Hello,

We mould building bricks for toy shops and want a kit that makes a six-legged walking ant for children of eight and up. They build it from studded bricks, switch it on with one finger and watch it cross the table. There is no remote and no programming. We plan 20,000 kits a year.

It must mate with our bricks: studs 4.9 mm across and 1.8 mm high at 8 mm pitch, plates 3.2 mm and bricks 9.6 mm high, 4.8 mm pins and cross axles. It charges from any USB-C lead without being taken apart.

The finished ant goes back into the kit's box, stopped anywhere in its stride, so it may measure 280 mm long, 110 mm wide and 170 mm high. Keep it under 320 g so that a child can lift it in one hand. It walks indoors on hard, flat floors at 25 mm/s or better. Our electrics run at 3.7 V; allow 0.6 W while walking, and 1.5 hours on a charge.

Children will hold the legs. When that happens it has to shut itself off within 3 seconds and work again after switching off and on. A child may also lay something metal across any contact. It has to pass EN 71-1 and EN 62115.

Factory cost should be about 14 euros a kit without the box. We are injection moulders with our own toolroom. Our presses take no piece longer than 150 mm, and hand soldering is our bottleneck: a dozen soldered points a kit at most.

Regards,
Product manager, construction toys

## Design

**What the legs have to lift**

I take the ant at 280 g, or 2.75 N. The hardest moment is when one set of legs lifts the whole body, so the drive is sized for that and the pieces for a child holding the legs. The 14 euros rule out a motor per leg, which would need six gearmotors and a controller. One motor has to move all six legs.

The first way is a crank for every leg. With 24-tooth wheels of module 1, which mesh at 24 mm, that takes five wheels a side, ten in all, and a guide for each leg. The second way cranks only the middle legs and lets them pull the corner legs through links. It needs two wheels, one pinion, two guides and four links. I take the second.

Width settles the rest. The body is six studs wide, 48 mm, and each flank gets three lanes of 8 mm beams: gear, leg, link. That gives 96 mm. A fourth lane would give 112 mm and miss the box.

**Crank, guide and links**

The crank pin sits in one of four holes on an 8 mm square round the gear's axis, a radius of 5.66 mm. A hole a full pitch out would put the edge of its counterbore at 8 + 3.1 = 11.1 mm, through the tooth roots at 10.55 mm.

A middle leg is an 11-hole beam, 32 mm above the crank pin and 48 mm below. Its top slides between two round spacers 22.4 mm above the crank axle. At the bottom of the turn the guide is 22.4 + 5.66 = 28.1 mm from the pin, so 24 mm of leg would drop out and 32 mm stays in. The leg rocks asin(5.66/22.4) = 14.6° each way. At that lean the spacers leave 16 cos 14.6° − 7.4 = 8.1 mm for a 7.4 mm beam, about 0.3 mm a side.

A T beam behind each middle leg carries the two link pins. Its bar is 24 mm below the crank pin. With the pin at the top, the bar's edge is 24 − 5.66 − 3.7 = 14.6 mm from the axle and the gear's tip is at 12.7 mm. One hole higher and they collide. The links have 64 mm between pins and swing the corner legs from near upright to about 40° outward.

Each pair of corner legs shares a cross axle, 56 mm ahead of or behind the crank. Both sides therefore move in step: the middle pair alternates with the corner pairs. An alternating tripod would pitch less but needs separate axles left and right. I accept the pitching.

The three axles run in two holed bricks 16 studs long. These are 127.8 mm, within the presses' 150 mm, and their end holes fall exactly on the corner axles.

**Motor and ratio**

Through guide and crank, a middle foot moves at most 6.6 mm in height per radian of crank. Lifting the ant asks 2.75 N × 6.6 mm = 18 N mm before friction. I buy an N20 metal gearmotor: about 20 N mm steadily, 180 rpm running free. Driving the crank directly leaves no margin. With 8 and 24 teeth the crank gets 20 × 3 × 0.9 = 54 N mm. The wheels' centres are then 16 mm apart, two studs, so the motor sits on the grid.

I expect about 41 mm of ground a turn, so 60 rpm gives 41 mm/s at best. A 40-tooth wheel would give 36 rpm and 25 mm/s running free, and less under load, which misses the speed.

At the current limit below, the motor gives 44 N mm and the crank about 120 N mm. That is 11 N at the pinion's teeth and 120/5.66 = 21 N at right angles to the crank. A leg held near the end of its stroke can load the pins and links harder, and the links pull 16 mm outboard of the T beams, which twists them. Both are to be tested with the legs held.

**Current through bricks**

A child cannot solder, and our customer hardly wants to. Current therefore runs in blocks that press on like bricks, in two rails 24 mm apart. Each wire block has a metal stud at each end of its top, joined by a strip whose ends are bent down as spring fingers. A finger wipes the metal stud below. Soldering strips to studs in the seven wire blocks would add 14 points and break the limit by itself, so the studs are riveted. Hand soldering remains at two switch pins, two motor tabs and four terminal tags: eight points.

Walking takes about 0.15 A, or 3.7 × 0.15 = 0.56 W. For 1.5 hours that is 225 mAh. I buy a 300 mAh pouch cell, good for two hours. It sits in a welded case of flame-retardant ABS with a board that carries the USB-C socket, the charger and an electronic fuse. The fuse limits starts, stalls and bridged studs to 0.33 A nominal and 0.4 A at most, under the slide switch's 0.5 A rating, and cuts off if that lasts. The components of charger and fuse are not in the model yet and must be chosen and placed on the board before release. Inside the cases, the cell, output and motor leads each end in a keyed plug, so each case is wired while open.

The socket faces a gap in the left wall, 40 mm behind the crank axle, where a plug passes between the rear link and the rear leg.

**Materials and moulds**

Bricks, beams and shells are injection-moulded ABS, which keeps its grip on studs. Pins, axles and crank gears are acetal, which runs dry. The pinion is nylon against acetal. It is held only by ribs in its bore, so these stand closer together to allow for swelling in room air.

Cost decides the shapes. All six legs come from one mould and all four links from another, and most of the body is plain bricks and plates. The kit has 20 metal studs, 400,000 a year, so they are cold headed and not turned. Each strip is stamped and formed in a single die.

The antennae are soft TPE, with a 52 mm stem between two 10 mm ends. They are the highest point and set how the height is used.

**Building it**

The belly plates come first, then the battery block and lower walls. The motor block and the left axle brick go down together, because the output axle passes through the brick. After the right axle brick come the waist, wire blocks, switch and back, then the head. The abdomen is pressed up under the waist. Last come the axles, gears, legs and links. The two crank gears must go on with their pins in step, which the instructions have to show clearly. Any electric block can be replaced whole once the bricks round it are off.

**Against the brief**

- Length: met, 248 mm against 280 mm with the jaws level.
- Width: met, 96 mm against 110 mm.
- Height: met, about 150 mm against 170 mm at the worst point of the stride.
- Mass: met by estimate, 280 g against 320 g; to be weighed.
- Speed: to be tested; 41 mm/s is the running-free figure.
- 3.7 V and 0.6 W: 0.56 W expected, to be tested.
- Running time: two hours expected, to be tested.
- One-finger switch: the lever stands 2.8 mm above its block and slides 2 mm; to be tried by children.
- Shut-off when held: designed for 2 s, to be tested. Switching off resets it.
- Bridged contacts: limited by the fuse, to be tested.
- USB-C charging when built: to be tested at every crank position, since the plug passes the rear link by little more than a millimetre.
- Brick, pin and axle sizes: met as drawn, with studs 4.9 × 1.8 mm at 8 mm pitch, plates 3.2 mm, bricks 9.6 mm, and 4.9 mm holes and 4.82 mm cross bores for 4.8 mm pins and axles. Grip and fit need moulds that hold 0.02 mm, and are to be tested on moulded pieces.
- EN 71-1 and EN 62115: to be tested. Gears and legs run uncovered, so the gaps where a finger could be caught must be worked out first, and guarded where they fail.
- Longest piece: met, 127.8 mm.
- Soldering: met, eight points against twelve.
- Cost: not costed; the parts list must be priced against the 14 euros before moulds are cut. One motor, shared moulds, headed studs and stamped strips serve it.

Weak spots I accept: with the cranks down, the middle feet reach about 14 mm lower than the corner feet, so the body pitches by up to about 10°. With the cranks up, the middle feet clear the corner feet's level by only 4.4 mm, so a rug will stop it. It does not walk while charging. A worn-out cell means a new battery block.

design.py (build123d, millimetres) builds the pieces and their assembly, and ends with product, the parts list, where each made piece names the folder of its shop programs. Part 1 of 2:

FILE: design.py
"""Walking ant of studded bricks, holed beams and split pins, driven by one gearmotor block."""

import functools
import math
from collections import defaultdict

from build123d import *


# ---- Brick system (mates with standard 8 mm building bricks)
PITCH = 8
PLATE = 3.2  # height of one level; a brick is three
GAP = 0.1  # each side, inside the grid
STUD_D, STUD_H = 4.9, 1.8
CLUTCH = 4.8  # width of what grips a stud; the grip asks for brick moulds, which hold 0.02
GRIP_H = 2  # the straight part of an underside
WALL, ROOF = 1.5, 1.2
TUBE_D, TUBE_BORE = 6.5, 4.7
BAR_D, BAR_GRIP = 3.2, 3.18  # underside pins and the mandible bar; the bore of a half pin's stud
BAR_CORE = 1.4  # the bore of a plate's underside pins
DIMPLE_D = 2.6  # cores a stud from below
LEAD_IN = 0.3
DRAFT, ROUND_DRAFT = 0.5, 0.8  # on flat walls and on round cores
LIP, LIP_ROOM = 2, 1.7  # a slope's low edge, outside and inside
BROW_MID = 5.4  # height of the curved slope at its step
BROW_BORE, BROW_GRIP, BROW_RIB_R = 5.1, 4.87, 0.4  # its sockets clear the studs and grip them by three ribs
SIDE_STUD_LEVELS = 5
EYE_R = PITCH - GAP
EYE_NOTCH, EYE_BORE = 3.2, 3.12
BAR_Z, BAR_LUG = 2.4, 2.8  # height of the bar over its plate's base; width of its lugs
BAR_END, BAR_HEAD_D, BAR_HEAD_T = 16.2, 4.4, 1
CLIP_D, CLIP_BORE, CLIP_MOUTH, CLIP_STEM = 5.3, 3.1, 2.95, 2.4  # the jaws spring on the bar

# ---- Beam system (mates with standard 4.8 mm pins and cross axles)
HOLE_D, HOLE_Z = 4.9, 5.8
BORE_D, BORE_H = 6.2, 0.8  # counterbore
SLEEVE_D = 6.9  # round a hole inside a brick
BEAM_W, BEAM_T = 7.4, 7.8
POCKET_W, POCKET_H, POCKET_RING = 5, 2.8, 7.3
PIN_D, PIN_TIGHT, PIN_BORE = 4.7, 4.96, 3
PIN_LIP_D, PIN_LIP_L, PIN_LIP_RAMP = 5.5, 0.9, 40  # over the lips; their length; the angle at which they go in and come out, with about 22 N
COLLAR_D, COLLAR_H = 5.9, 1.6
SLIT_W, SLIT_L = 1, 6.2
AXLE_D, AXLE_ARM = 4.78, 1.84
CROSS_D, CROSS_ARM, CROSS_GUIDE = 4.82, 1.9, 5  # the bore that guides an axle
CROSS_GRIP, CROSS_RIB_AT, CROSS_RIB_W, CROSS_RIB_L = 1.82, 1.7, 0.4, 1.6  # ribs on its flanks, which a thumb pushes the axle past

# ---- Gears
MODULE, PRESSURE_ANGLE, BACKLASH = 1, 20, 0.2
GEAR_TEETH = 24
PINION_TEETH, SHIFT = 8, 0.2
PINION_GRIP = 1.8  # its ribs alone keep it on its axle, and stand closer because nylon swells in room air
GEAR_FACE, GEAR_CROWN, GEAR_BACK = 3.3, -0.4, -2.7  # along the axis: teeth begin, taper, end
GEAR_RIM_R, GEAR_BOSS_D, GEAR_WEB = 9, 7.4, 1.8

# ---- Antenna
STEM_D, RIB_D, RIB_PITCH, RIBS = 3.2, 3.6, 1, 52
STEM_BEND_R, ANTENNA_SPLAY = 102, 34
BELL_D, BELL_H, BELL_CONE, BELL_NECK_D, BELL_L = 6.6, 4.5, 3, 4.2, 10
BELL_GRIP = 4.5  # the soft foot stretches over its stud

# ---- Wire blocks and switch block, inside
STRIP_T, STRIP_W, STRIP_BEND_R = 0.25, 2.8, 0.6
FINGER_KNEE, FINGER_TIP, FINGER_FLARE = 0.9, 0.7, 25  # a strip's spring finger wipes the side of the stud below
FINGER_FREE = 3  # degrees that it is bent further than it sits: 0.35 mm and 0.75 N at the stud
FINGER_ROOM, FINGER_MOUTH = 2.8, 3.2  # depth of its recess in the end wall, from the stud's axis
CHANNEL_W = 3.2  # the strip's way in, between the ribs
CORNER_GRIP, SHELL_RIB_W = 4.88, 0.6  # across the slanted corners and ribs that centre a block on each stud; a rib's crest
WIRE_SEAT = 3 * PLATE - ROOF  # height of the strip's upper face
TERMINAL_D, TERMINAL_HOLE = 2.4, 2.45  # a metal stud is a shouldered rivet: the strip is clinched against the shoulder
RIVET_D, RIVET_HOLE, RIVET_HEAD_D, RIVET_HEAD_H = 1.4, 1.5, 2.2, 0.7
TAG_L = 7  # from its rivet to the end of the tail that takes the lead
SWITCH_STUDS, SWITCH_LEVELS, SWITCH_X = 7, 4, -15  # the lever stands a fingertip behind the slopes of the back
SWITCH_L, SWITCH_W, SWITCH_H = 8.5, 3.7, 3.5
SWITCH_LEVER, SWITCH_LEVER_X, SWITCH_LEVER_Y, SWITCH_TRAVEL = 4, 2, 1.5, 2
SWITCH_PIN_PITCH, SWITCH_PIN_HOLE, SWITCH_PIN_CLEAR = 2.5, 0.8, 1.5
SWITCH_SEAT = SWITCH_LEVELS * PLATE - ROOF - SWITCH_H
KEEPER_L, KEEPER_W, KEEPER_SLOT_L, KEEPER_SLOT_W = 10, 4.7, 7.2, 2.2

# ---- Motor block and battery block
CASE_LEVELS = 6
CASE_H = CASE_LEVELS * PLATE
COVER_WALL, TRAY_WALL, TRAY_LIP, TRAY_PLAY = 1.2, 1.8, 0.5, 0.1
RIDGE_W, RIDGE_H, RIDGE_FLANK = 0.5, 0.3, 35  # the energy director, which melts in the weld
MOTOR_W, MOTOR_H, MOTOR_GEARS, MOTOR_CAN, MOTOR_BACK = 12, 10, 9, 15, 27  # N20 gearmotor
MOTOR_SHAFT, MOTOR_FLAT, MOTOR_SHAFT_L = 3, 2.5, 10
MOTOR_BOSS, MOTOR_BOSS_H, MOTOR_APART, MOTOR_TABS = 4, 0.8, 9, 4
MOTOR_Z, MOTOR_FRONT, MOTOR_PLAY = PLATE + HOLE_Z, 13.1, 0.2
MOTOR_TERMINALS = [(-12, -4), (12, -4)]
MOTOR_RIB_Y, MOTOR_RIBS = 2, [(-5, 1), (11, 14.7)]  # ribs that hold the motor down, from and to
CAPACITOR_AT, CAPACITOR, CAPACITOR_LEG = (-12.6, 0, 11.8), (2.4, 4, 3), 0.5
OUTPUT_START, OUTPUT_COLLAR_D, OUTPUT_COLLAR_T = 14, 6.2, 0.6  # the collar keeps the axle in the case
OUTPUT_PLAY, OUTPUT_GRIP, OUTPUT_GRIP_L = 0.04, 0.01, 2.5  # the D bore slides on, and nips the shaft's end only
BATTERY_STUDS, BATTERY_SEAM = (4, 5), 14.4
BATTERY_TERMINALS = [(-12, 16), (12, 16)]
PARTITION_Y, ROOF_RIBS, ROOF_RIB_T, ROOF_RIB_H = -1.5, (-6, 0, 6), 1, 3  # the wall between cell and board carries the roof's ribs
CELL_T, CELL_W, CELL_L, CELL_GUARD, CELL_GUARD_T, CELL_Y = 9, 15, 26.5, 4.5, 3.6, -10.1  # pouch cell 901525
PAD_L, PAD_W, PAD_T = 20, 12, 1
BOARD_X, BOARD_Y, BOARD_T, BOARD_Z, BOARD_PLAY = (-13.6, 14.6), (-0.4, 17.6), 1, 4.2, 0.2
PEGS, BOARD_REST = [(6.2, 15.2), (9.4, 1.6), (-11.2, 15.2)], (-11.2, 2)
PEG_D, PEG_HOLE, PEG_SEAT_D, PEG_HEAD_D, PEG_HEAD_H = 1.85, 2, 3.2, 3.2, 1
USB_W, USB_H, USB_L, USB_R, USB_MOUTH_W, USB_MOUTH_H = 8.94, 3.16, 6.8, 1.3, 8.34, 2.56  # USB Type-C receptacle
USB_FRONT, USB_Y, USB_PLAY = 15.8, 12, 0.35  # a plug passes between the rear link and the rear leg all round the crank's turn
BOARD_TOP = BOARD_Z + BOARD_T
USB_Z = BOARD_TOP + USB_H / 2
LAMPS_Y, LAMP_WINDOW = (4.9, 1.75), 1.8  # charged, charging
APRON_Y = (-0.8, 18)  # the cover reaches down to the socket between these

# ---- Plugs and sockets of the leads (JST SH, 1 mm pitch, 1 A)
WAY_PITCH, PLUG_T, PLUG_L, PLUG_IN, PLUG_KEY = 1, 1.8, 5, 3, 0.6
SOCKET_T, SOCKET_H, INLINE_SOCKET_L = 2.9, 4.3, 7
CELL_SOCKET, OUTPUT_SOCKET, INLINE_SOCKET_X = (-9.6, 2.55), (-10.3, 8.85), -5.5

# ---- Linkage, in the thorax's side view with the crank axle at (0, 0)
CRANK_R = math.hypot(PITCH / 2, PITCH / 2)
GUIDE_Z = 7 * PLATE
LEG_AXLE_X = 7 * PITCH
LEG_HOLES, LINK_HOLES = 11, 9
LEG_UP, LEG_DOWN, LINK_L = 4 * PITCH, 6 * PITCH, (LINK_HOLES - 1) * PITCH
T_DOWN = 3 * PITCH  # crank pin to the T beam's bar
FLANK_Y = 3 * PITCH
PINION_X = MODULE * (GEAR_TEETH + PINION_TEETH) / 2

# ---- Pose
CRANK_ANGLE = 4
MANDIBLE_ANGLES = {"right": -22, "left": 22}
MANDIBLE_LOW, MANDIBLE_HIGH = -63, 91

BASE = (Align.CENTER, Align.CENTER, Align.MIN)
TOP = (Align.CENTER, Align.CENTER, Align.MAX)
LEAN = math.tan(math.radians(ROUND_DRAFT))


# ======================================================================== Features that the pieces share

def span(n):
    return n * PITCH - 2 * GAP


def grid(nx, ny, z=0):
    return [((i - (nx - 1) / 2) * PITCH, (j - (ny - 1) / 2) * PITCH, z) for i in range(nx) for j in range(ny)]


def turned(*points):
    """A solid of revolution about z from (radius, z) corners."""
    with BuildPart() as part:
        with BuildSketch(Plane.XZ):
            Polygon(*points, align=None)
        revolve(axis=Axis.Z)
    return part.part


def spigot(d, h):
    return turned((0, 0), (d / 2, 0), (d / 2, h - LEAD_IN), (d / 2 - LEAD_IN, h), (0, h))


def block(length, width, height, draft=DRAFT):
    with BuildPart() as part:
        with BuildSketch():
            Rectangle(length, width)
        extrude(amount=height, taper=draft)
    return part.part


def underside(nx, ny, depth):
    """The room under a brick: straight where it grips the studs, drafted above, round its tubes or pins."""
    length, width, rise = span(nx) - 2 * WALL, span(ny) - 2 * WALL, depth - GRIP_H
    outer, inner = (TUBE_D / 2, TUBE_BORE / 2) if ny > 1 else (BAR_D / 2, 0 if rise > 0.01 else BAR_CORE / 2)
    with BuildPart() as room:
        Box(length, width, GRIP_H, align=BASE)
        if rise > 0.01:
            with Locations((0, 0, GRIP_H)):
                add(block(length, width, rise))
        if nx > 1:
            upper = [(outer + rise * LEAN, depth), (max(inner - rise * LEAN, 0), depth)] if rise > 0.01 else []
            with Locations(*grid(nx - 1, max(ny - 1, 1))):
                add(turned((inner, 0), (outer, 0), (outer, GRIP_H), *upper, (inner, GRIP_H)), mode=Mode.SUBTRACT)
        if nx > 1 and ny == 1 and rise > 0.01:  # ribs tie the pins to the walls
            with Locations(*grid(nx - 1, 1, GRIP_H)):
                add(block(ROOF, span(1), rise, -ROUND_DRAFT), mode=Mode.SUBTRACT)
    return room.part


def brick(nx, ny, levels, studs=True):
    height = levels * PLATE
    with BuildPart() as part:
        add(block(span(nx), span(ny), height))
        add(underside(nx, ny, height - ROOF), mode=Mode.SUBTRACT)
        if studs:
            with Locations(*grid(nx, ny, height)):
                add(spigot(STUD_D, STUD_H))
            with Locations(*grid(nx, ny, height - ROOF)):
                Cone(DIMPLE_D / 2, DIMPLE_D / 2 - 0.1, STUD_H, align=BASE, mode=Mode.SUBTRACT)
    return part.part


@functools.cache
def pin_hole():
    """A hole for a standard pin along z, with the counterbores that take its collar and lip."""
    end, floor = BEAM_T / 2, BEAM_T / 2 - BORE_H
    half = [(HOLE_D / 2 + floor * LEAN, floor), (BORE_D / 2 - BORE_H * LEAN, floor), (BORE_D / 2, end), (0, end)]
    return turned((HOLE_D / 2, 0), *half, *[(r, -z) for r, z in reversed(half)])


def holed_brick(n):
    height, holes = 3 * PLATE, [(x, 0, HOLE_Z) for x, _, _ in grid(n - 1, 1)]
    with BuildPart() as part:
        add(block(span(n), span(1), height))
        add(underside(n, 1, height - ROOF), mode=Mode.SUBTRACT)
        with BuildSketch(Plane.XZ):  # sleeves round the holes, run up to the roof
            with Locations(*[(x, z) for x, _, z in holes]):
                Circle(SLEEVE_D / 2)
                rise = height - ROOF - HOLE_Z
                Polygon((-SLEEVE_D / 2, 0), (SLEEVE_D / 2, 0), (SLEEVE_D / 2 + rise * LEAN, rise), (-SLEEVE_D / 2 - rise * LEAN, rise), align=None)
        extrude(amount=CLUTCH / 2, both=True)
        with Locations(*[Location(at, (90, 0, 0)) for at in holes]):
            add(pin_hole(), mode=Mode.SUBTRACT)
        with Locations(*grid(n, 1, height)):
            add(spigot(STUD_D, STUD_H))
    return part.part


def slope(nx, ny):
    """High at -x, where it has one row of studs, and falling to a low lip at +x."""
    height, front = 3 * PLATE, span(nx) / 2
    ridge = PITCH - nx * PITCH / 2
    fall = (height - LIP) / (front - ridge)

    def above(x, z):
        with BuildPart() as wedge:
            with BuildSketch(Plane.XZ):
                Polygon((x + 2, z - 2 * fall), (x + 2, z + 30 * fall), (x - 30, z + 30 * fall), align=None)
            extrude(amount=span(ny), both=True)
        return wedge.part

    with BuildPart() as room:
        add(underside(nx, ny, height - ROOF))
        add(above(front - WALL, LIP_ROOM), mode=Mode.SUBTRACT)
    with BuildPart() as part:
        add(block(span(nx), span(ny), height))
        add(above(front, LIP), mode=Mode.SUBTRACT)
        add(room.part, mode=Mode.SUBTRACT)
        with Locations(*grid(nx, ny, height)[:ny]):
            add(spigot(STUD_D, STUD_H))
    return part.part


def cross(d, arm):
    with BuildSketch() as section:
        Rectangle(d + 1, arm)
        Rectangle(arm, d + 1)
        Circle(d / 2, mode=Mode.INTERSECT)
    return section.sketch


@functools.cache
def cross_bore(grip=CROSS_GRIP):
    """Clear of the axle but for a short rib on each flank, drafted from its middle, and flared at both mouths as a lead-in."""
    with BuildPart() as ribs:
        with BuildSketch(Plane.YZ.offset(CROSS_RIB_AT)):
            crest, foot = grip / 2, CROSS_ARM / 2 + GAP
            Polygon((crest, -CROSS_RIB_L / 2), (foot, -CROSS_GUIDE / 2), (foot, CROSS_GUIDE / 2), (crest, CROSS_RIB_L / 2), align=None)
            mirror(about=Plane.YZ)
        extrude(amount=CROSS_RIB_W)
    with BuildPart() as bore:
        draft = CROSS_GUIDE * math.tan(math.radians(DRAFT))
        for z, tips, flanks in ((0, 0, 0), (CROSS_GUIDE / 2, draft, draft), (BEAM_T / 2, 2 * GAP, LEAD_IN)):
            with BuildSketch(Plane.XY.offset(z)):
                add(cross(CROSS_D + tips, CROSS_ARM + flanks))
        loft(ruled=True)
        mirror(about=Plane.XY)
        with PolarLocations(0, 4):
            add(ribs.part, mode=Mode.SUBTRACT)
    return bore.part


def beam(rows, holes, crosses=()):
    """A holed beam, its holes along z. rows: (middle, length between the end holes, direction) of each straight run."""
    with BuildSketch() as waist:
        Rectangle(PITCH - 3, POCKET_W)
        with GridLocations(PITCH, 0, 2, 1):
            Circle(POCKET_RING / 2, mode=Mode.SUBTRACT)
        fillet(waist.vertices(), 0.25)
    with BuildPart() as part:
        for middle, length, turn in rows:
            with BuildSketch(), Locations(middle):
                SlotCenterToCenter(length, BEAM_W, rotation=turn) if length else Circle(BEAM_W / 2)
            extrude(amount=BEAM_T / 2, both=True, taper=DRAFT)
        with Locations(*holes):
            add(pin_hole(), mode=Mode.SUBTRACT)
        for at in crosses:
            with Locations(at):
                add(cross_bore(), mode=Mode.SUBTRACT)
        places = [Pos(*middle) * Rot(0, 0, turn) * Pos(x, 0) for middle, length, turn in rows for x, _, _ in grid(round(length / PITCH), 1)]
        for side in (1, -1) if places else ():
            with BuildSketch(Plane.XY.offset(side * BEAM_T / 2)):
                with Locations(*places):
                    add(waist.sketch)
            extrude(amount=-side * POCKET_H, mode=Mode.SUBTRACT)
    return part.part


def straight_beam(n):
    return beam([((0, 0), (n - 1) * PITCH, 0)], [at[:2] for at in grid(n, 1)])


def pin_bore(beams):
    """Corners (radius, z) of a pin's bore, from its upper end past its waist to its lower end."""
    low = GAP - PITCH
    waist = (beams - 1) * PITCH / 2 if beams else -COLLAR_H / 2
    upper = [(PIN_BORE / 2, beams * PITCH - GAP)] if beams else [(BAR_GRIP / 2, STUD_H), (BAR_GRIP / 2, 0)]
    return [*upper, (PIN_BORE / 2 - (waist - low) * LEAN, waist), (PIN_BORE / 2, low)]


def split_pin(d, beams):
    """Its collar at z = 0; one beam long below, and so many beams above, or a hollow stud if none."""
    def shank(n):
        end = n * PITCH - GAP
        return [(COLLAR_D / 2, COLLAR_H / 2), (d / 2, COLLAR_H / 2), (d / 2, end - LEAD_IN), (d / 2 - LEAD_IN, end)]

    stud = [(COLLAR_D / 2, 0), (STUD_D / 2, 0), (STUD_D / 2, STUD_H - LEAD_IN), (STUD_D / 2 - LEAD_IN, STUD_H)]
    ends = [Rot(180, 0, 0) * Pos(0, 0, PITCH - GAP)] + ([Pos(0, 0, beams * PITCH - GAP)] if beams else [])
    # Each prong's lip is a crescent of the pin's own diameter, so that the squeezed end passes the hole.
    stand = (PIN_LIP_D - PIN_D) / 2
    rise, slant = stand + 0.05, math.tan(math.radians(PIN_LIP_RAMP))
    nose = PIN_LIP_L - rise / slant
    lip = turned((0, -PIN_LIP_L), (PIN_D / 2 - rise, -PIN_LIP_L), (PIN_D / 2, -nose), (PIN_D / 2 - nose * slant, 0), (0, 0))
    bore = pin_bore(beams)
    with BuildPart() as part:
        add(turned(*(shank(beams) if beams else stud), (0, bore[0][1]), (0, bore[-1][1]), *[(r, -z) for r, z in reversed(shank(1))]))
        with Locations(*ends), GridLocations(2 * stand, 0, 2, 1):
            add(lip)
        add(turned((0, bore[0][1]), *bore, (0, bore[-1][1])), mode=Mode.SUBTRACT)
        with Locations(*ends):
            Box(SLIT_W, COLLAR_D, SLIT_L, align=TOP, mode=Mode.SUBTRACT)
    return part.part


def axle(n):
    end, r = span(n) / 2, AXLE_D / 2
    with BuildPart() as part:
        extrude(cross(AXLE_D + 1, AXLE_ARM), amount=end, both=True)
        add(turned((0, -end), (r - 0.5, -end), (r, 0.5 - end), (r, end - 0.5), (r - 0.5, end), (0, end)), mode=Mode.INTERSECT)
    return part.part


def involute_wheel(teeth, shift):
    """The outline of a spur wheel with a tooth on +x."""
    pitch_r, angle = MODULE * teeth / 2, math.radians(PRESSURE_ANGLE)
    base, root, tip = pitch_r * math.cos(angle), pitch_r + MODULE * (shift - 1.25), pitch_r + MODULE * (shift + 0.9)
    thick = MODULE * (math.pi / 2 + 2 * shift * math.tan(angle)) - BACKLASH

    def point(r, side, tooth):
        roll = math.acos(min(base / r, 1))
        at = 2 * math.pi * tooth / teeth + side * (thick / (2 * pitch_r) + math.tan(angle) - angle - math.tan(roll) + roll)
        return r * math.cos(at), r * math.sin(at)

    with BuildSketch() as outline:
        with BuildLine():
            for k in range(teeth):
                for side in (-1, 1):
                    Line(point(root, side, k), point(base, side, k))
                    ThreePointArc(*[point(r, side, k) for r in (base, 0.6 * base + 0.4 * tip, tip)])
                Line(point(tip, -1, k), point(tip, 1, k))
                Line(point(root, 1, k), point(root, -1, k + 1))
        make_face()
    return outline.sketch


def contact_room(n, seat, ribs):
    """The room under a wire or switch block: walls, ribs and slanted corners grip the studs, and each end wall is recessed for a finger.

    ribs: (x of a stud, side of it) for each pair of ribs."""
    end, draft = (n - 1) * PITCH / 2, (seat - GRIP_H) * math.tan(math.radians(DRAFT))
    with BuildPart() as room:
        for z, depth, inset in ((0, FINGER_MOUTH, 0), (FINGER_KNEE, FINGER_ROOM, 0), (GRIP_H, FINGER_ROOM, 0), (seat, FINGER_ROOM, draft)):
            wall, slot, corner = CLUTCH / 2 - inset, CHANNEL_W / 2 - inset, (CORNER_GRIP / 2 - inset) * math.sqrt(2)
            flank, back = [(corner - wall, wall), (corner - slot, slot)], corner - slot + SHELL_RIB_W + 2 * inset
            edge = [(way * (end + x), y) for way in (-1, 1) for x, y in (*flank, (depth - inset, slot))]
            edge += [(at + way * x, y) for at, way in ribs for x, y in (*flank, (back, slot), (back + LEAD_IN, wall))]
            edge.sort()
            with BuildSketch(Plane.XY.offset(z)):
                Polygon(*[(x, -y) for x, y in edge], *edge[::-1], align=None)
        loft(ruled=True)
    return room.part


def contact_shell(n, levels, seat, studs, ribless=()):
    """The shell of a wire or switch block: a hole for a metal stud at each end, over the seat of the strip."""
    height, ends = levels * PLATE, (n - 1) * PITCH
    ribs = [(x, way) for k, (x, _, _) in enumerate(grid(n, 1)) for way in (-1, 1) if 0 <= k + way < n and k not in ribless]
    with BuildPart() as part:
        add(block(span(n), span(1), height))
        add(contact_room(n, seat, ribs), mode=Mode.SUBTRACT)
        with Locations((0, 0, seat)), GridLocations(ends, 0, 2, 1):
            add(terminal_hole(height - seat), mode=Mode.SUBTRACT)
        for at in studs:
            with Locations(at):
                add(spigot(STUD_D, STUD_H))
    return part.part


def wire_shell(n):
    return contact_shell(n, 3, WIRE_SEAT, grid(n, 1, 3 * PLATE)[1:-1])


def terminal_hole(depth):
    r = TERMINAL_HOLE / 2
    return turned((0, 0), (r + (depth - ROOF / 2) * LEAN, 0), (r, depth - ROOF / 2), (r, depth), (0, depth))


def stud_profile(neck):
    """A metal stud from its shoulder up; z = 0 is the face that lies on the roof."""
    return [(TERMINAL_D / 2, -neck), (TERMINAL_D / 2, 0), (STUD_D / 2, 0), (STUD_D / 2, STUD_H - LEAD_IN), (STUD_D / 2 - LEAD_IN, STUD_H), (0, STUD_H)]


def rivet_profile(neck):
    """Its tail as set: swollen to fill the strip's hole, and peened over below it."""
    under, r = -neck - STRIP_T, RIVET_HEAD_D / 2
    end = under - RIVET_HEAD_H
    return [(0, end), (r - LEAD_IN, end), (r, end + LEAD_IN), (r, under), (RIVET_HOLE / 2, under), (RIVET_HOLE / 2, -neck)]


def metal_stud(neck):
    return turned(*rivet_profile(neck), *stud_profile(neck))


def strip_layout(kind):
    """A contact strip: x of its two ends, x of its rivets, its other holes as (x, diameter), and its height in the block.

    kind: a wire block's length in studs, or the "rear" or "front" half of the switch block. An end with a rivet has a finger."""
    end = ((SWITCH_STUDS if isinstance(kind, str) else kind) - 1) * PITCH / 2
    pins = [SWITCH_X + k * SWITCH_PIN_PITCH for k in (-1, 0, 1)]
    if kind == "rear":
        return -end, pins[1] + 0.9, [-end], [(pins[0], SWITCH_PIN_CLEAR), (pins[1], SWITCH_PIN_HOLE)], SWITCH_SEAT
    if kind == "front":
        return pins[2] - 0.9, end, [end], [(pins[2], SWITCH_PIN_HOLE)], SWITCH_SEAT
    return -end, end, [-end, end], [], WIRE_SEAT


FINGER_ROOT = STUD_D / 2 - STRIP_BEND_R  # from the rivet to where the bend begins


def finger(seat):
    """Bent down beside the stud, as it sits on one, and flared at its tip as a lead-in."""
    x, knee, flare = (STUD_D + STRIP_T) / 2, FINGER_KNEE - seat + STRIP_T, math.radians(FINGER_FLARE)
    with BuildPart() as part:
        with BuildSketch(Plane.XZ):
            with BuildLine():
                FilletPolyline((FINGER_ROOT - LEAD_IN, STRIP_T / 2), (x, STRIP_T / 2), (x, knee),
                               (x + FINGER_TIP * math.sin(flare), knee - FINGER_TIP * math.cos(flare)), radius=STRIP_BEND_R + STRIP_T / 2)
            trace(line_width=STRIP_T)
        extrude(amount=STRIP_W / 2, both=True)
    return part.part


def strip_ends(kind, reach):
    """x of a strip's two ends, if each finger reaches so far past its rivet."""
    start, end, rivets, *_ = strip_layout(kind)
    return start - reach * (start in rivets), end + reach * (end in rivets)


def strip(kind):
    _, end, rivets, holes, seat = strip_layout(kind)
    left, right = strip_ends(kind, FINGER_ROOT)
    with BuildPart() as part:
        with BuildSketch():
            with Locations(((left + right) / 2, 0)):
                Rectangle(right - left, STRIP_W)
            for x, d in [*holes, *[(x, RIVET_HOLE) for x in rivets]]:
                with Locations((x, 0)):
                    Circle(d / 2, mode=Mode.SUBTRACT)
        extrude(amount=STRIP_T)
        with Locations(*[Location((x, 0, 0), (0, 0, 0 if x == end else 180)) for x in rivets]):
            add(finger(seat))
    return part.part


def tray(nx, ny, floor, split, ridge=False, play=TRAY_PLAY):
    """The lower half of a case: a brick's underside, a lip that locates the cover, and a ridge if it is to be welded."""
    inset = 2 * (COVER_WALL + play)
    with BuildPart() as part:
        if ridge:
            with Locations((0, 0, split)):
                for side, mode in ((1, Mode.ADD), (-1, Mode.SUBTRACT)):
                    add(block(span(nx) - COVER_WALL + side * RIDGE_W, span(ny) - COVER_WALL + side * RIDGE_W, RIDGE_H, side * RIDGE_FLANK), mode=mode)
        add(block(span(nx), span(ny), split))
        with Locations((0, 0, split)):
            Box(span(nx) - inset, span(ny) - inset, TRAY_LIP, align=BASE)
        add(underside(nx, ny, GRIP_H), mode=Mode.SUBTRACT)
        with BuildSketch(Plane.XY.offset(floor)):
            Rectangle(span(nx) - 2 * TRAY_WALL, span(ny) - 2 * TRAY_WALL)
        extrude(amount=split + TRAY_LIP - floor, taper=-DRAFT, mode=Mode.SUBTRACT)
    return part.part


def cover(nx, ny, split, terminals):
    with BuildPart() as part:
        with Locations((0, 0, split)):
            add(block(span(nx), span(ny), CASE_H - split))
            add(block(span(nx) - 2 * COVER_WALL, span(ny) - 2 * COVER_WALL, CASE_H - ROOF - split), mode=Mode.SUBTRACT)
        with Locations(*[at for at in grid(nx, ny, CASE_H) if at[:2] not in terminals]):
            add(spigot(STUD_D, STUD_H))
        with Locations(*[(x, y, CASE_H) for x, y in terminals]):
            Cylinder(TERMINAL_HOLE / 2, ROOF, align=TOP, mode=Mode.SUBTRACT)
    return part.part


def shaft_way():
    """The opening for the output axle in the motor case's end."""
    with BuildPart() as way:
        with BuildSketch(Plane.YZ.offset(MOTOR_FRONT)), Locations((0, MOTOR_Z)):
            Circle(HOLE_D / 2 + GAP)
        extrude(amount=span(4) / 2 + 1 - MOTOR_FRONT)
    return way.part


def usb_way():
    """The opening for the charging socket in the battery case's side."""
    with BuildPart() as way:
        with BuildSketch(Plane.YZ.offset(BOARD_X[1] - 1)), Locations((USB_Y, USB_Z)):
            RectangleRounded(USB_W + 2 * USB_PLAY, USB_H + 2 * USB_PLAY, USB_R + USB_PLAY)
        extrude(amount=PITCH / 2)
    return way.part


def stem_place(along):
    """A place on the antenna's stem, so many millimetres above its foot; it bends toward +x."""
    return Pos(STEM_BEND_R, 0, BELL_L) * Rot(0, math.degrees(along / STEM_BEND_R), 0) * Pos(-STEM_BEND_R, 0, 0)


def bell_hollows():
    """The foot's socket, which grips a stud, and the tip's hollow."""
    r, grip = CLUTCH / 2, BELL_GRIP / 2
    socket = turned((0, 0), (r, 0), (grip, LEAD_IN), (grip, GRIP_H), (grip - 0.1, BELL_H), (1, BELL_H + 2), (0, BELL_H + 2))
    funnel = turned((0, 0), (r, 0), (r - 0.1, 0.8), (0.6, BELL_H - 0.8), (0, BELL_H - 0.8))  # a funnel for the slide's sake
    return [end * hollow for end, hollow in zip(antenna_ends(), (socket, funnel))]


def antenna_ends():
    return [Location(), stem_place(RIBS * RIB_PITCH) * Pos(0, 0, BELL_L) * Rot(180, 0, 0)]


def output_bore():
    """The D bore of the output axle: a lead-in, a sliding length, and a light grip at the bottom."""
    with BuildPart() as bore:
        grip_from = OUTPUT_BORE_L - OUTPUT_GRIP_L
        for z, undersize in ((0, -2 * LEAD_IN), (LEAD_IN, -OUTPUT_PLAY - GAP), (grip_from - 1, -OUTPUT_PLAY), (grip_from, OUTPUT_GRIP), (OUTPUT_BORE_L, OUTPUT_GRIP)):
            with BuildSketch(Plane.XY.offset(z)):
                add(motor_shaft_section(undersize))
        loft(ruled=True)
    return bore.part


def motor_shaft_section(undersize=0):
    with BuildSketch() as section:
        Circle((MOTOR_SHAFT - undersize) / 2)
        with Locations((0, MOTOR_FLAT - (MOTOR_SHAFT + undersize) / 2)):
            Rectangle(MOTOR_SHAFT, MOTOR_SHAFT, align=(Align.CENTER, Align.MIN), mode=Mode.SUBTRACT)
    return section.sketch


# ======================================================================== Bricks, plates and slopes

def make_brick_1x1():
    return brick(1, 1, 3)


def make_brick_1x2():
    return brick(2, 1, 3)


def make_brick_1x4():
    return brick(4, 1, 3)


def make_brick_1x6():
    return brick(6, 1, 3)


def make_brick_2x2():
    return brick(2, 2, 3)


def make_brick_2x3():
    return brick(3, 2, 3)


def make_brick_2x4():
    return brick(4, 2, 3)


def make_plate_1x1():
    return brick(1, 1, 1)


def make_plate_1x2():
    return brick(2, 1, 1)


def make_plate_1x3():
    return brick(3, 1, 1)


def make_plate_1x4():
    return brick(4, 1, 1)


def make_plate_1x6():
    return brick(6, 1, 1)


def make_plate_1x10():
    return brick(10, 1, 1)


def make_plate_2x2():
    return brick(2, 2, 1)


def make_plate_2x3():
    return brick(3, 2, 1)


def make_plate_2x4():
    return brick(4, 2, 1)


def make_plate_2x6():
    return brick(6, 2, 1)


def make_plate_2x8():
    return brick(8, 2, 1)


def make_plate_4x6():
    return brick(6, 4, 1)


def make_plate_4x8():
    return brick(8, 4, 1)


def make_plate_6x6():
    return brick(6, 6, 1)


def make_tile_1x6():
    return brick(6, 1, 1, studs=False)


def make_holed_brick_1x4():
    return holed_brick(4)


def make_holed_brick_1x8():
    return holed_brick(8)


def make_holed_brick_1x16():
    return holed_brick(16)


def make_slope_1x2():
    return slope(2, 1)


def make_slope_2x2():
    return slope(2, 2)


def make_slope_2x3():
    return slope(3, 2)


# ======================================================================== Head

BROW_SOCKETS = [(-PITCH / 2, 0, 0), (PITCH / 2, 0, PLATE)]
SIDE_STUDS = [(x, -PITCH / 2, SIDE_STUD_LEVELS * PLATE / 2 + z) for x, z, _ in grid(2, 2)]


def make_brow():
    end = span(2) / 2
    with BuildPart() as socket:
        depth, r = STUD_H + 0.05, BROW_BORE / 2
        add(turned((0, 0), (r, 0), (r - depth * LEAN, depth - LEAD_IN), (r - LEAD_IN, depth), (0, depth)))
        with PolarLocations(BROW_GRIP / 2 + BROW_RIB_R, 3):
            Cylinder(BROW_RIB_R, PLATE, align=BASE, mode=Mode.SUBTRACT)
    with BuildPart() as part:
        with BuildSketch(Plane.XZ):
            with BuildLine():
                Polyline((-end, LIP), (-end, 0), (-GAP, 0), (-GAP, PLATE), (end, PLATE), (end, 2 * PLATE))
                ThreePointArc((end, 2 * PLATE), (0, BROW_MID), (-end, LIP))
            make_face()
        extrude(amount=span(1), both=True)
        add(block(span(2), span(1), 3 * PLATE), mode=Mode.INTERSECT)
        with Locations(*BROW_SOCKETS):
            add(socket.part, mode=Mode.SUBTRACT)
    return part.part


def make_eye_brick():
    with BuildPart() as part:
        add(brick(2, 1, SIDE_STUD_LEVELS))
        with Locations(*[Location((x, y + 0.5, z), (90, 0, 0)) for x, y, z in SIDE_STUDS]):
            add(spigot(STUD_D, STUD_H + 0.5))
    return part.part


def make_eye():
    height = 3 * PLATE
    centre = height - math.sqrt(EYE_R ** 2 - (STUD_D / 2) ** 2)
    with BuildPart() as part:
        with BuildSketch(Plane.XZ):
            with Locations((0, centre)):
                Circle(EYE_R)
                Circle(EYE_R - WALL, mode=Mode.SUBTRACT)
                Rectangle(EYE_R, height - centre, align=Align.MIN, mode=Mode.INTERSECT)
            Polygon((EYE_R - WALL, 0), (EYE_R, 0), (EYE_R, centre), (EYE_R - WALL, centre), align=None)
            top = height - ROOF
            Polygon((TUBE_BORE / 2, 0), (TUBE_D / 2, 0), (TUBE_D / 2, GRIP_H), (TUBE_D / 2 + 0.1, top), (TUBE_BORE / 2 - 0.1, top), align=None)
        revolve(axis=Axis.Z)
        with Locations((0, 0, height - 0.5)):
            add(spigot(STUD_D, STUD_H + 0.5))
        with Locations((0, 0, height)):
            Cylinder(EYE_BORE / 2, STUD_H, align=BASE, mode=Mode.SUBTRACT)
        with BuildSketch():  # notches for the four studs that it stands on
            with PolarLocations(math.hypot(PITCH / 2, PITCH / 2), 4, start_angle=45):
                Circle(CLUTCH / 2)
                Rectangle(PITCH / 2, EYE_NOTCH, align=(Align.MIN, Align.CENTER))
        extrude(amount=GRIP_H, mode=Mode.SUBTRACT)
    return part.part


def make_antenna():
    bell = turned((0, 0), (BELL_D / 2, 0), (BELL_D / 2, BELL_H), (BELL_NECK_D / 2, BELL_H + BELL_CONE), (BELL_NECK_D / 2, BELL_L), (0, BELL_L))
    with BuildPart() as part:
        with Locations(*antenna_ends()):
            add(bell)
        add(bell_hollows(), mode=Mode.SUBTRACT)
        with Locations(*[stem_place((k + 0.5) * RIB_PITCH) for k in range(RIBS)]):
            Cylinder(RIB_D / 2, RIB_PITCH / 2)
        with Locations(*[stem_place(k * RIB_PITCH) for k in range(RIBS + 1)]):
            Cylinder(STEM_D / 2, 0.7 * RIB_PITCH)
    return part.part


def make_bar_plate():
    with BuildPart() as part:
        add(brick(4, 1, 1))
        with BuildSketch(Plane.YZ):
            with Locations((-PITCH, BAR_Z)):
                Circle(BAR_Z)
            with Locations((-PITCH, 0)):
                Rectangle(PITCH / 2 + 0.5, PLATE, align=Align.MIN)
        extrude(amount=PITCH + BAR_LUG / 2, both=True)
        with Locations((0, -span(1) / 2, 0)):
            Box(2 * PITCH - BAR_LUG, 2 * PITCH, 3 * PLATE, align=(Align.CENTER, Align.MAX, Align.MIN), mode=Mode.SUBTRACT)
        with Locations(*[Location((0, -PITCH, BAR_Z), (0, turn, 0)) for turn in (90, -90)]):
            Cylinder(BAR_D / 2, BAR_END, align=BASE)
            with Locations((0, 0, BAR_END)):
                add(spigot(BAR_HEAD_D, BAR_HEAD_T))
    return part.part


def make_clip_plate():
    with BuildPart() as part:
        add(brick(2, 1, 1))
        with BuildSketch(), Locations((-1.5 * PITCH, 0)):
            Circle(CLIP_D / 2)
            Rectangle(PITCH / 2 + 0.5, CLIP_STEM, align=(Align.MIN, Align.CENTER))
            Circle(CLIP_BORE / 2, mode=Mode.SUBTRACT)
            Rectangle(CLIP_D, CLIP_MOUTH, align=(Align.MAX, Align.CENTER), mode=Mode.SUBTRACT)
        extrude(amount=PLATE)
    return part.part


# ======================================================================== Legs, pins, axles and gears

def make_leg():
    return straight_beam(LEG_HOLES)


def make_link():
    return straight_beam(LINK_HOLES)


def make_guide_bar():
    return straight_beam(3)


def make_spacer():
    return straight_beam(1)


def make_leg_lever():
    return beam([((PITCH / 2, 0), PITCH, 0)], [(PITCH, 0)], crosses=[(0, 0)])


def make_t_beam():
    return beam([((0, 0), 2 * PITCH, 90), ((PITCH, 0), 2 * PITCH, 0)], [(0, -PITCH), (0, PITCH), (0, 0), (PITCH, 0), (2 * PITCH, 0)])


def make_pivot_pin():
    return split_pin(PIN_D, 1)


def make_long_pivot_pin():
    return split_pin(PIN_D, 2)


def make_fixing_pin():
    return split_pin(PIN_TIGHT, 1)


def make_long_fixing_pin():
    return split_pin(PIN_TIGHT, 2)


def make_half_pin():
    return split_pin(PIN_TIGHT, 0)


def make_crank_axle():
    return axle(8)


def make_leg_axle():
    return axle(10)


def make_crank_gear():
    root, tip = MODULE * (GEAR_TEETH / 2 - SHIFT - 1.25), MODULE * (GEAR_TEETH / 2 + 1)
    with BuildPart() as part:
        with BuildSketch(Plane.XY.offset(GEAR_BACK)):
            add(involute_wheel(GEAR_TEETH, -SHIFT))
        extrude(amount=GEAR_FACE - GEAR_BACK)
        add(turned((root + 0.2, GEAR_BACK), (tip, GEAR_BACK), (tip, GEAR_CROWN)), mode=Mode.SUBTRACT)
        with BuildSketch() as hub:  # with a boss for each of the four crank pin holes
            Circle(PITCH / 2 + 0.5)
            with GridLocations(PITCH, PITCH, 2, 2):
                Circle(GEAR_BOSS_D / 2)
        extrude(amount=BEAM_T / 2, both=True)
        for side in (1, -1):  # recesses between the bosses and the rim
            with BuildSketch(Plane.XY.offset(side * GEAR_WEB / 2)) as recess:
                Circle(GEAR_RIM_R)
                add(hub.sketch, mode=Mode.SUBTRACT)
                fillet(recess.vertices(), 0.25)
            extrude(amount=side * BEAM_T, mode=Mode.SUBTRACT)
        with GridLocations(PITCH, PITCH, 2, 2):
            add(pin_hole(), mode=Mode.SUBTRACT)
        add(cross_bore(), mode=Mode.SUBTRACT)
    return part.part


def make_pinion():
    with BuildPart() as part:
        extrude(involute_wheel(PINION_TEETH, SHIFT), amount=BEAM_T / 2, both=True)
        add(cross_bore(PINION_GRIP), mode=Mode.SUBTRACT)
    return part.part


OUTPUT_SLEEVE = FLANK_Y - OUTPUT_START
OUTPUT_BORE_L = MOTOR_FRONT + MOTOR_SHAFT_L + GAP - OUTPUT_START


def make_output_axle():
    with BuildPart() as part:  # a sleeve on the motor's D shaft that ends as a cross axle
        with Locations((0, 0, OUTPUT_SLEEVE)):
            add(axle(2))
        Cylinder(AXLE_D / 2, OUTPUT_SLEEVE + GAP, align=BASE)
        Cylinder(OUTPUT_COLLAR_D / 2, OUTPUT_COLLAR_T, align=BASE)
        add(output_bore(), mode=Mode.SUBTRACT)
    return part.part


# ======================================================================== Electric blocks

def make_wire_shell_1x2():
    return wire_shell(2)


def make_wire_shell_1x3():
    return wire_shell(3)


def make_wire_shell_1x4():
    return wire_shell(4)


def make_wire_shell_1x7():
    return wire_shell(7)


def make_wire_strip_1x2():
    return strip(2)


def make_wire_strip_1x3():
    return strip(3)


def make_wire_strip_1x4():
    return strip(4)


def make_wire_strip_1x7():
    return strip(7)


def make_terminal_stud():
    return metal_stud(ROOF)


def make_switch_post():
    return metal_stud(SWITCH_LEVELS * PLATE - SWITCH_SEAT)


def make_terminal_tag():
    with BuildPart() as part:  # its lead is soldered on before it is riveted into the cover
        with BuildSketch():
            with Locations((-STRIP_W / 2, 0)):
                Rectangle(TAG_L + STRIP_W / 2, STRIP_W, align=(Align.MIN, Align.CENTER))
            Circle(RIVET_HOLE / 2, mode=Mode.SUBTRACT)
        extrude(amount=STRIP_T)
    return part.part


SWITCH_TOP_STUDS = grid(SWITCH_STUDS, 1, SWITCH_LEVELS * PLATE)[3:-1]


def make_switch_shell():
    with BuildPart() as part:
        add(contact_shell(SWITCH_STUDS, SWITCH_LEVELS, SWITCH_SEAT, SWITCH_TOP_STUDS, ribless=(1, 2)))  # the switch goes in over these studs
        with Locations((0, 0, SWITCH_SEAT)):  # cored between the bosses of the two posts, and wider for the switch
            add(block((SWITCH_STUDS - 1) * PITCH - STUD_D, CHANNEL_W - 2 * GAP, SWITCH_H), mode=Mode.SUBTRACT)
            with Locations((SWITCH_X, 0, 0)):
                add(block(KEEPER_L, CLUTCH - 2 * GAP, SWITCH_H), mode=Mode.SUBTRACT)
        with Locations((SWITCH_X, 0, SWITCH_LEVELS * PLATE)):
            Box(SWITCH_LEVER_X + SWITCH_TRAVEL + 1, SWITCH_LEVER_Y + 1, ROOF, align=TOP, mode=Mode.SUBTRACT)
    return part.part


def make_switch_keeper():
    height = SWITCH_SEAT - STRIP_T - GRIP_H
    with BuildPart() as part:  # under the strips, round the pins: it takes a finger's push on the lever
        add(block(KEEPER_L, KEEPER_W, height))
        add(block(KEEPER_SLOT_L, KEEPER_SLOT_W, height), mode=Mode.SUBTRACT)
    return part.part


def make_rear_switch_strip():
    return strip("rear")


def make_front_switch_strip():
    return strip("front")


def make_motor_tray():
    floor = MOTOR_Z - MOTOR_H / 2
    with BuildPart() as part:
        add(tray(4, 2, floor, MOTOR_Z))
        with Locations((MOTOR_FRONT, 0, floor)):  # the face that the gearbox seats on
            Box(1.5, span(2) - 2 * WALL, MOTOR_H / 2, align=(Align.MIN, Align.CENTER, Align.MIN))
        with Locations((MOTOR_FRONT - MOTOR_GEARS - MOTOR_CAN - MOTOR_PLAY, 0, floor)):  # stop behind the can
            Box(ROOF, span(2) - 2 * WALL, 2.2, align=(Align.MAX, Align.CENTER, Align.MIN))
        add(shaft_way(), mode=Mode.SUBTRACT)
        with Locations((MOTOR_FRONT, 0, MOTOR_Z)):
            Box(PITCH, HOLE_D + 2 * GAP, TRAY_LIP, align=(Align.MIN, Align.CENTER, Align.MIN), mode=Mode.SUBTRACT)
        with BuildSketch(Plane.YZ.offset(MOTOR_FRONT)), Locations((0, MOTOR_Z)):  # room for the output axle's collar
            Circle(OUTPUT_COLLAR_D / 2 + 2 * GAP)
            Rectangle(OUTPUT_COLLAR_D + 4 * GAP, TRAY_LIP, align=(Align.CENTER, Align.MIN))
        extrude(amount=span(4) / 2 - COVER_WALL - MOTOR_FRONT, mode=Mode.SUBTRACT)
    return part.part


def make_motor_cover():
    with BuildPart() as part:
        add(cover(4, 2, MOTOR_Z, MOTOR_TERMINALS))
        with BuildSketch(Plane.XY.offset(MOTOR_Z + MOTOR_H / 2)):  # the leads cross between the ribs; their socket lies between the rear one and the wall
            for start, end in MOTOR_RIBS:
                with Locations(((start + end) / 2, MOTOR_RIB_Y)):
                    Rectangle(end - start, ROOF)
        extrude(amount=CASE_H - ROOF - MOTOR_Z - MOTOR_H / 2, taper=-DRAFT)
        add(shaft_way(), mode=Mode.SUBTRACT)
    return part.part


def make_battery_tray(moulded=False):
    nx, ny = BATTERY_STUDS
    seat, board_top, middle, width = BOARD_Z - PLATE, BOARD_TOP - PLATE, sum(APRON_Y) / 2, APRON_Y[1] - APRON_Y[0] + 2 * GAP
    with BuildPart() as part:
        add(tray(nx, ny, PLATE, BATTERY_SEAM, ridge=True) if moulded else tray(nx, ny, PLATE, BATTERY_SEAM, play=0))  # the ridge's melt fills the play
        with Locations((0, PARTITION_Y, PLATE)):  # closes the cell's bay
            add(block(span(nx) - 2 * WALL, ROOF, CASE_H - ROOF - ROOF_RIB_H - PLATE))
        with Locations((*BOARD_REST, PLATE)):
            Cylinder(PEG_SEAT_D / 2, seat, align=BASE)
        with Locations(*[(x, y, PLATE) for x, y in PEGS]):
            Cylinder(PEG_SEAT_D / 2, seat, align=BASE)
            add(spigot(PEG_D, board_top + PEG_HEAD_H * ((PEG_HEAD_D / PEG_D) ** 2 if moulded else 1)))
            if not moulded:  # the pegs are heat staked over the board
                with Locations((0, 0, board_top)):
                    add(spigot(PEG_HEAD_D, PEG_HEAD_H))
        with Locations((BOARD_X[1] + BOARD_PLAY - 1, middle, PLATE)):  # room for the board's edge
            add(block(2, width, USB_Z - PLATE, -DRAFT), mode=Mode.SUBTRACT)
        with Locations((span(nx) / 2, middle, USB_Z)):  # notch for the cover's apron
            add(block(2 * PLATE, width + 2 * GAP, CASE_H, -DRAFT), mode=Mode.SUBTRACT)
        with Locations(*[(span(nx) / 2, y, BOARD_TOP) for y in LAMPS_Y]):  # windows for the two lamps
            add(block(2 * PLATE, LAMP_WINDOW, USB_H, -DRAFT), mode=Mode.SUBTRACT)
        add(usb_way(), mode=Mode.SUBTRACT)
    return part.part


def make_battery_cover():
    nx, ny = BATTERY_STUDS
    with BuildPart() as part:
        add(cover(nx, ny, BATTERY_SEAM, BATTERY_TERMINALS))
        with BuildSketch(Plane.XY.offset(CASE_H - ROOF - ROOF_RIB_H)), Locations(*[(x, 0) for x in ROOF_RIBS]):
            Rectangle(ROOF_RIB_T, span(ny) - 2 * COVER_WALL)
        extrude(amount=ROOF_RIB_H, taper=-DRAFT)
        with BuildSketch(Plane.XY.offset(BATTERY_SEAM)), Locations(((span(nx) - COVER_WALL) / 2, sum(APRON_Y) / 2)):
            Rectangle(COVER_WALL, APRON_Y[1] - APRON_Y[0])
        extrude(amount=USB_Z - BATTERY_SEAM, taper=DRAFT)
        add(usb_way(), mode=Mode.SUBTRACT)
    return part.part


def board_outline():
    (x0, x1), (y0, y1) = BOARD_X, BOARD_Y
    return [(x0, y0), (x1, y0), (x1, y1), (x0, y1)]


def make_charger_board():
    with BuildPart() as part:
        with BuildSketch():
            Polygon(*board_outline(), align=None)
            with Locations(*PEGS):
                Circle(PEG_HOLE / 2, mode=Mode.SUBTRACT)
        extrude(amount=BOARD_T)
    return part.part

# ======================================================================== Bought units

def make_gearmotor():
    end = -MOTOR_GEARS - MOTOR_CAN
    with BuildPart() as motor:
        Box(MOTOR_W, MOTOR_H, 1.5, align=TOP)  # front plate
        with Locations((0, 0, -MOTOR_GEARS + 1)):
            Box(MOTOR_W, MOTOR_H, 1, align=TOP)
        with Locations((MOTOR_W / 2 - 1.1, 1.1 - MOTOR_H / 2, -0.5), (1.1 - MOTOR_W / 2, MOTOR_H / 2 - 1.1, -0.5)):
            Cylinder(1, MOTOR_GEARS - 1, align=TOP)  # posts between the plates
        with Locations((-1.8, -1.8, 0.8 - MOTOR_GEARS)):
            Cylinder(2.9, 3.2, align=BASE)  # a middle gear
        Cylinder(MOTOR_BOSS / 2, MOTOR_BOSS_H, align=BASE)
        Cylinder(MOTOR_SHAFT / 2 + 0.03, 4, mode=Mode.SUBTRACT)
        with GridLocations(MOTOR_APART, 0, 2, 1):
            Cylinder(0.8, 4, mode=Mode.SUBTRACT)
        with BuildSketch(Plane.XY.offset(-MOTOR_GEARS)):
            Circle(MOTOR_W / 2)
            Rectangle(MOTOR_W + 1, MOTOR_H, mode=Mode.INTERSECT)
        extrude(amount=-MOTOR_CAN)
        with Locations((0, 0, end)):
            Cylinder(2.5, 1, align=TOP)  # rear bearing
        with Locations((-MOTOR_TABS, 0, end), (MOTOR_TABS, 0, end)):
            Box(0.4, 1.8, MOTOR_BACK + end, align=TOP)  # terminals
    return motor.part


def make_gearmotor_shaft():
    with BuildPart() as shaft:
        with Locations((0, 0, -4.5)):
            Cylinder(MOTOR_SHAFT / 2, MOTOR_BOSS_H + 4.7, align=BASE)
        extrude(motor_shaft_section(), amount=MOTOR_SHAFT_L)
        chamfer(shaft.edges().group_by(Axis.Z)[-1], 0.2)
        with BuildSketch(Plane.XY.offset(-4.5)):
            Circle(3.3)
            with PolarLocations(3.5, 22):
                Rectangle(0.9, 0.5)  # teeth of the last gear
        extrude(amount=2.8)
    return shaft.part


def make_slide_switch():
    with BuildPart() as body:
        Box(SWITCH_L - 0.4, SWITCH_W - 0.4, SWITCH_H, align=BASE)
        with Locations((0, 0, SWITCH_H)):
            Box(SWITCH_L, SWITCH_W, SWITCH_H - 0.8, align=TOP)  # steel frame folded round it
            Box(SWITCH_LEVER_X + SWITCH_TRAVEL + 0.2, SWITCH_LEVER_Y + 0.2, 2, mode=Mode.SUBTRACT)
        with GridLocations(SWITCH_PIN_PITCH, 0, 3, 1):
            Box(0.6, 0.4, 3.2, align=TOP)
    return body.part


def make_switch_lever():
    with BuildPart() as lever:  # off, at the -x end of its travel
        with Locations((-SWITCH_TRAVEL / 2, 0, SWITCH_H - 0.95)):
            Box(SWITCH_LEVER_X, SWITCH_LEVER_Y, SWITCH_LEVER + 0.95, align=BASE)
    return lever.part


def make_cell():
    with BuildPart() as cell:
        with Locations((-CELL_GUARD / 2, 0, CELL_T / 2)):
            Box(CELL_L - CELL_GUARD, CELL_W, CELL_T)
        fillet(cell.edges().filter_by(Axis.X), 0.3 * CELL_T)
        with Locations(((CELL_L - CELL_GUARD) / 2, 0, CELL_T / 2)):
            Box(CELL_GUARD, CELL_W - 1.5, CELL_GUARD_T)  # protection board under tape
    return cell.part


def make_cell_pad():
    with BuildPart() as pad:
        Box(PAD_L, PAD_W, PAD_T, align=BASE)
    return pad.part


def make_usb_socket():
    with BuildPart() as socket:  # its mouth at x = 0, facing +x
        with BuildSketch(Plane.YZ), Locations((0, USB_H / 2)):
            RectangleRounded(USB_W, USB_H, USB_R)
        extrude(amount=-USB_L)
        with BuildSketch(Plane.YZ), Locations((0, USB_H / 2)):
            SlotOverall(USB_MOUTH_W, USB_MOUTH_H)
        extrude(amount=-6.2, mode=Mode.SUBTRACT)
        with Locations((-1.4, 0, USB_H / 2)):
            Box(5, 6.7, 0.7, align=(Align.MAX, Align.CENTER, Align.CENTER))  # tongue
    return socket.part


def make_motor_capacitor():
    with BuildPart() as capacitor:  # its legs are bent out and soldered to the motor's tabs
        Box(*CAPACITOR, align=BASE)
        fillet(capacitor.edges(), 0.6)
        drop, reach = MOTOR_Z - CAPACITOR_AT[2], MOTOR_TABS - 0.2
        for side in (1, -1):
            with BuildLine() as leg:
                FilletPolyline((0, side, 1), (0, side, 0), (0, side * (reach - 1), drop / 2), (0, side * (reach - 1), drop), (0, side * reach, drop), radius=0.5)
            with BuildSketch(Plane(origin=leg.line @ 0, z_dir=leg.line % 0)):
                Circle(CAPACITOR_LEG / 2)
            sweep(path=leg.line)
    return capacitor.part


def lead_plug(ways):
    with BuildPart() as plug:  # its nose on z = 0; a rib keys it
        Box((ways + 1) * WAY_PITCH, PLUG_T, PLUG_L, align=BASE)
        with Locations((0, PLUG_T / 2, 0)):
            Box(PLUG_KEY, PLUG_KEY, PLUG_L, align=BASE)
    return plug.part


def lead_socket(ways, length):
    with BuildPart() as socket:
        Box((ways + 2) * WAY_PITCH, SOCKET_T, length, align=BASE)
        with Locations((0, 0, length - PLUG_IN)):
            add(lead_plug(ways), mode=Mode.SUBTRACT)
    return socket.part


def make_cell_plug():
    return lead_plug(3)


def make_cell_socket():
    return lead_socket(3, SOCKET_H)


def make_lead_plug():
    return lead_plug(2)


def make_output_socket():
    return lead_socket(2, SOCKET_H)


def make_inline_socket():
    return lead_socket(2, INLINE_SOCKET_L)


# ======================================================================== The parts list

RED, DARK, BLACK, GREY = "#f5321c plastic", "#7d0f18 plastic", "#141414 plastic", "#b9b9bb plastic"
BLUE, TAN, SKY, YELLOW = "#1f74d0 plastic", "#e9d29a plastic", "#5fbcf8 plastic", "#fdc205 plastic"
COLOURS = {"Red": RED, "Dark red": DARK, "Black": BLACK}
POM, BRONZE, GOLD = "acetal (POM)", "phosphor bronze", "gold"
NYLON = {"material": "nylon", "finish": "white plastic"}
GEARMOTOR = "micro metal gear motor N20, 3 V, 150 rpm"
SWITCH = "slide switch SPDT, 50 V 0.5 A, 8.5 x 3.7, 2 mm travel, lever 4"

MADE = {  # name: (function, material, finish); plain bricks join the list as the build calls for them
    "Brow": (make_brow, "ABS", DARK),
    "Eye brick": (make_eye_brick, "ABS", RED),
    "Eye": (make_eye, "ABS", BLACK),
    "Antenna": (make_antenna, "TPE", YELLOW),
    "Bar plate": (make_bar_plate, "ABS", RED),
    "Clip plate": (make_clip_plate, "ABS", RED),
    "Leg": (make_leg, "ABS", DARK),
    "Link": (make_link, "ABS", DARK),
    "Guide bar": (make_guide_bar, "ABS", RED),
    "Spacer": (make_spacer, "ABS", RED),
    "Leg lever": (make_leg_lever, "ABS", RED),
    "T beam": (make_t_beam, "ABS", RED),
    "Pivot pin": (make_pivot_pin, POM, GREY),
    "Long pivot pin": (make_long_pivot_pin, POM, TAN),
    "Fixing pin": (make_fixing_pin, POM, BLACK),
    "Long fixing pin": (make_long_fixing_pin, POM, BLUE),
    "Half pin": (make_half_pin, POM, GREY),
    "Crank axle": (make_crank_axle, POM, BLACK),
    "Leg axle": (make_leg_axle, POM, BLACK),
    "Crank gear": (make_crank_gear, POM, GREY),
    "Pinion": (make_pinion, "PA6", GREY),
    "Output axle": (make_output_axle, POM, BLACK),
    "Wire shell 1x2": (make_wire_shell_1x2, "ABS", SKY),
    "Wire shell 1x3": (make_wire_shell_1x3, "ABS", SKY),
    "Wire shell 1x4": (make_wire_shell_1x4, "ABS", SKY),
    "Wire shell 1x7": (make_wire_shell_1x7, "ABS", SKY),
    "Wire strip 1x2": (make_wire_strip_1x2, BRONZE, GOLD),
    "Wire strip 1x3": (make_wire_strip_1x3, BRONZE, GOLD),
    "Wire strip 1x4": (make_wire_strip_1x4, BRONZE, GOLD),
    "Wire strip 1x7": (make_wire_strip_1x7, BRONZE, GOLD),
    "Switch post": (make_switch_post, "brass C260", GOLD),
    "Terminal stud": (make_terminal_stud, "brass C260", GOLD),
    "Terminal tag": (make_terminal_tag, "brass C260", "brass"),
    "Switch shell": (make_switch_shell, "ABS", "#ffdf08 plastic"),
    "Switch keeper": (make_switch_keeper, "ABS", BLACK),
    "Rear switch strip": (make_rear_switch_strip, BRONZE, GOLD),
    "Front switch strip": (make_front_switch_strip, BRONZE, GOLD),
    "Motor tray": (make_motor_tray, "ABS", GREY),
    "Motor cover": (make_motor_cover, "ABS", GREY),
    "Battery tray": (make_battery_tray, "ABS V0", RED),
    "Battery cover": (make_battery_cover, "ABS V0", RED),
    "Charger board": (make_charger_board, "FR4", "green"),
}
BOUGHT = {
    "Gearmotor": (make_gearmotor, {"bought": GEARMOTOR, "material": "steel", "finish": "zinc steel", "grams": 8.5}),
    "Gearmotor shaft": (make_gearmotor_shaft, {"bought": GEARMOTOR, "material": "steel", "finish": "steel", "grams": 1.5}),
    "Slide switch": (make_slide_switch, {"bought": SWITCH, "material": "zinc steel", "finish": "zinc steel", "grams": 0.24}),
    "Switch lever": (make_switch_lever, {"bought": SWITCH, "material": "pom", "finish": "black plastic", "grams": 0.04}),
    "Cell": (make_cell, {"bought": "lithium polymer pouch cell 901525, 3.7 V, 300 mAh, 3 C, with protection board, 10k thermistor and three leads", "material": "foil pouch, lithium polymer", "finish": "silver foil", "grams": 7}),
    "Cell pad": (make_cell_pad, {"bought": "double-sided foam tape pad 20 x 12 x 1", "material": "foam", "finish": "black foam", "grams": 0.05}),
    "USB socket": (make_usb_socket, {"bought": "USB-C receptacle, 6 pins, 5 V 3 A", "material": "stainless steel", "finish": "steel", "grams": 0.5}),
    "Motor capacitor": (make_motor_capacitor, {"bought": "ceramic capacitor 1 uF 50 V, radial leads", "material": "ceramic", "finish": "#d9a441 paint", "grams": 0.1}),
    "Cell plug": (make_cell_plug, {"bought": "keyed plug JST SH, 3 ways, 1 A, crimped on the leads", **NYLON, "grams": 0.05}),
    "Cell socket": (make_cell_socket, {"bought": "board socket JST SH, 3 ways, top entry, 1 A", **NYLON, "grams": 0.08}),
    "Lead plug": (make_lead_plug, {"bought": "keyed plug JST SH, 2 ways, 1 A, crimped on the leads", **NYLON, "grams": 0.04}),
    "Output socket": (make_output_socket, {"bought": "board socket JST SH, 2 ways, top entry, 1 A", **NYLON, "grams": 0.07}),
    "Inline socket": (make_inline_socket, {"bought": "in-line socket for a JST SH plug, 2 ways, 1 A, crimped on the leads", **NYLON, "grams": 0.1}),
}
SPRINGY = ("Pivot pin", "Long pivot pin", "Fixing pin", "Long fixing pin", "Half pin", "Clip plate")
SET = ("Battery tray", "Terminal stud", "Switch post")  # the tray's pegs are staked and its ridge melts in the weld; the studs are riveted


# ======================================================================== The linkage

def polar(length, degrees):
    return Vector(length, 0, 0).rotate(Axis.Y, -degrees)


def heading(v):
    return math.degrees(math.atan2(v.Z, v.X))


CRANK_PIN = polar(CRANK_R, CRANK_ANGLE)
GUIDE = Vector(0, 0, GUIDE_Z)
MIDDLE = heading(CRANK_PIN - GUIDE)  # from a middle leg's top to its foot
ENDS = {"front": 1, "rear": -1}
SIDES = {"right": -1, "left": 1}
LEG_AXLE = {end: Vector(way * LEG_AXLE_X, 0, 0) for end, way in ENDS.items()}
LOWER_PIN = {end: CRANK_PIN + polar(T_DOWN, MIDDLE) + polar(PITCH, MIDDLE + 90 * way) for end, way in ENDS.items()}


def corner_heading(end):
    """From a corner leg's top to its foot."""
    reach = LOWER_PIN[end] - LEG_AXLE[end]
    corner = math.acos((LEG_UP ** 2 + reach.length ** 2 - LINK_L ** 2) / (2 * LEG_UP * reach.length))
    return heading(reach) - ENDS[end] * math.degrees(corner) + 180


CORNER = {end: corner_heading(end) for end in ENDS}
UPPER_PIN = {end: LEG_AXLE[end] - polar(LEG_UP, CORNER[end]) for end in ENDS}

# The ant stands on its middle and rear feet, a little nose up.
MIDDLE_FOOT, REAR_FOOT = CRANK_PIN + polar(LEG_DOWN, MIDDLE), LEG_AXLE["rear"] + polar(LEG_DOWN, CORNER["rear"])
TILT = Rot(0, heading(MIDDLE_FOOT - REAR_FOOT), 0)
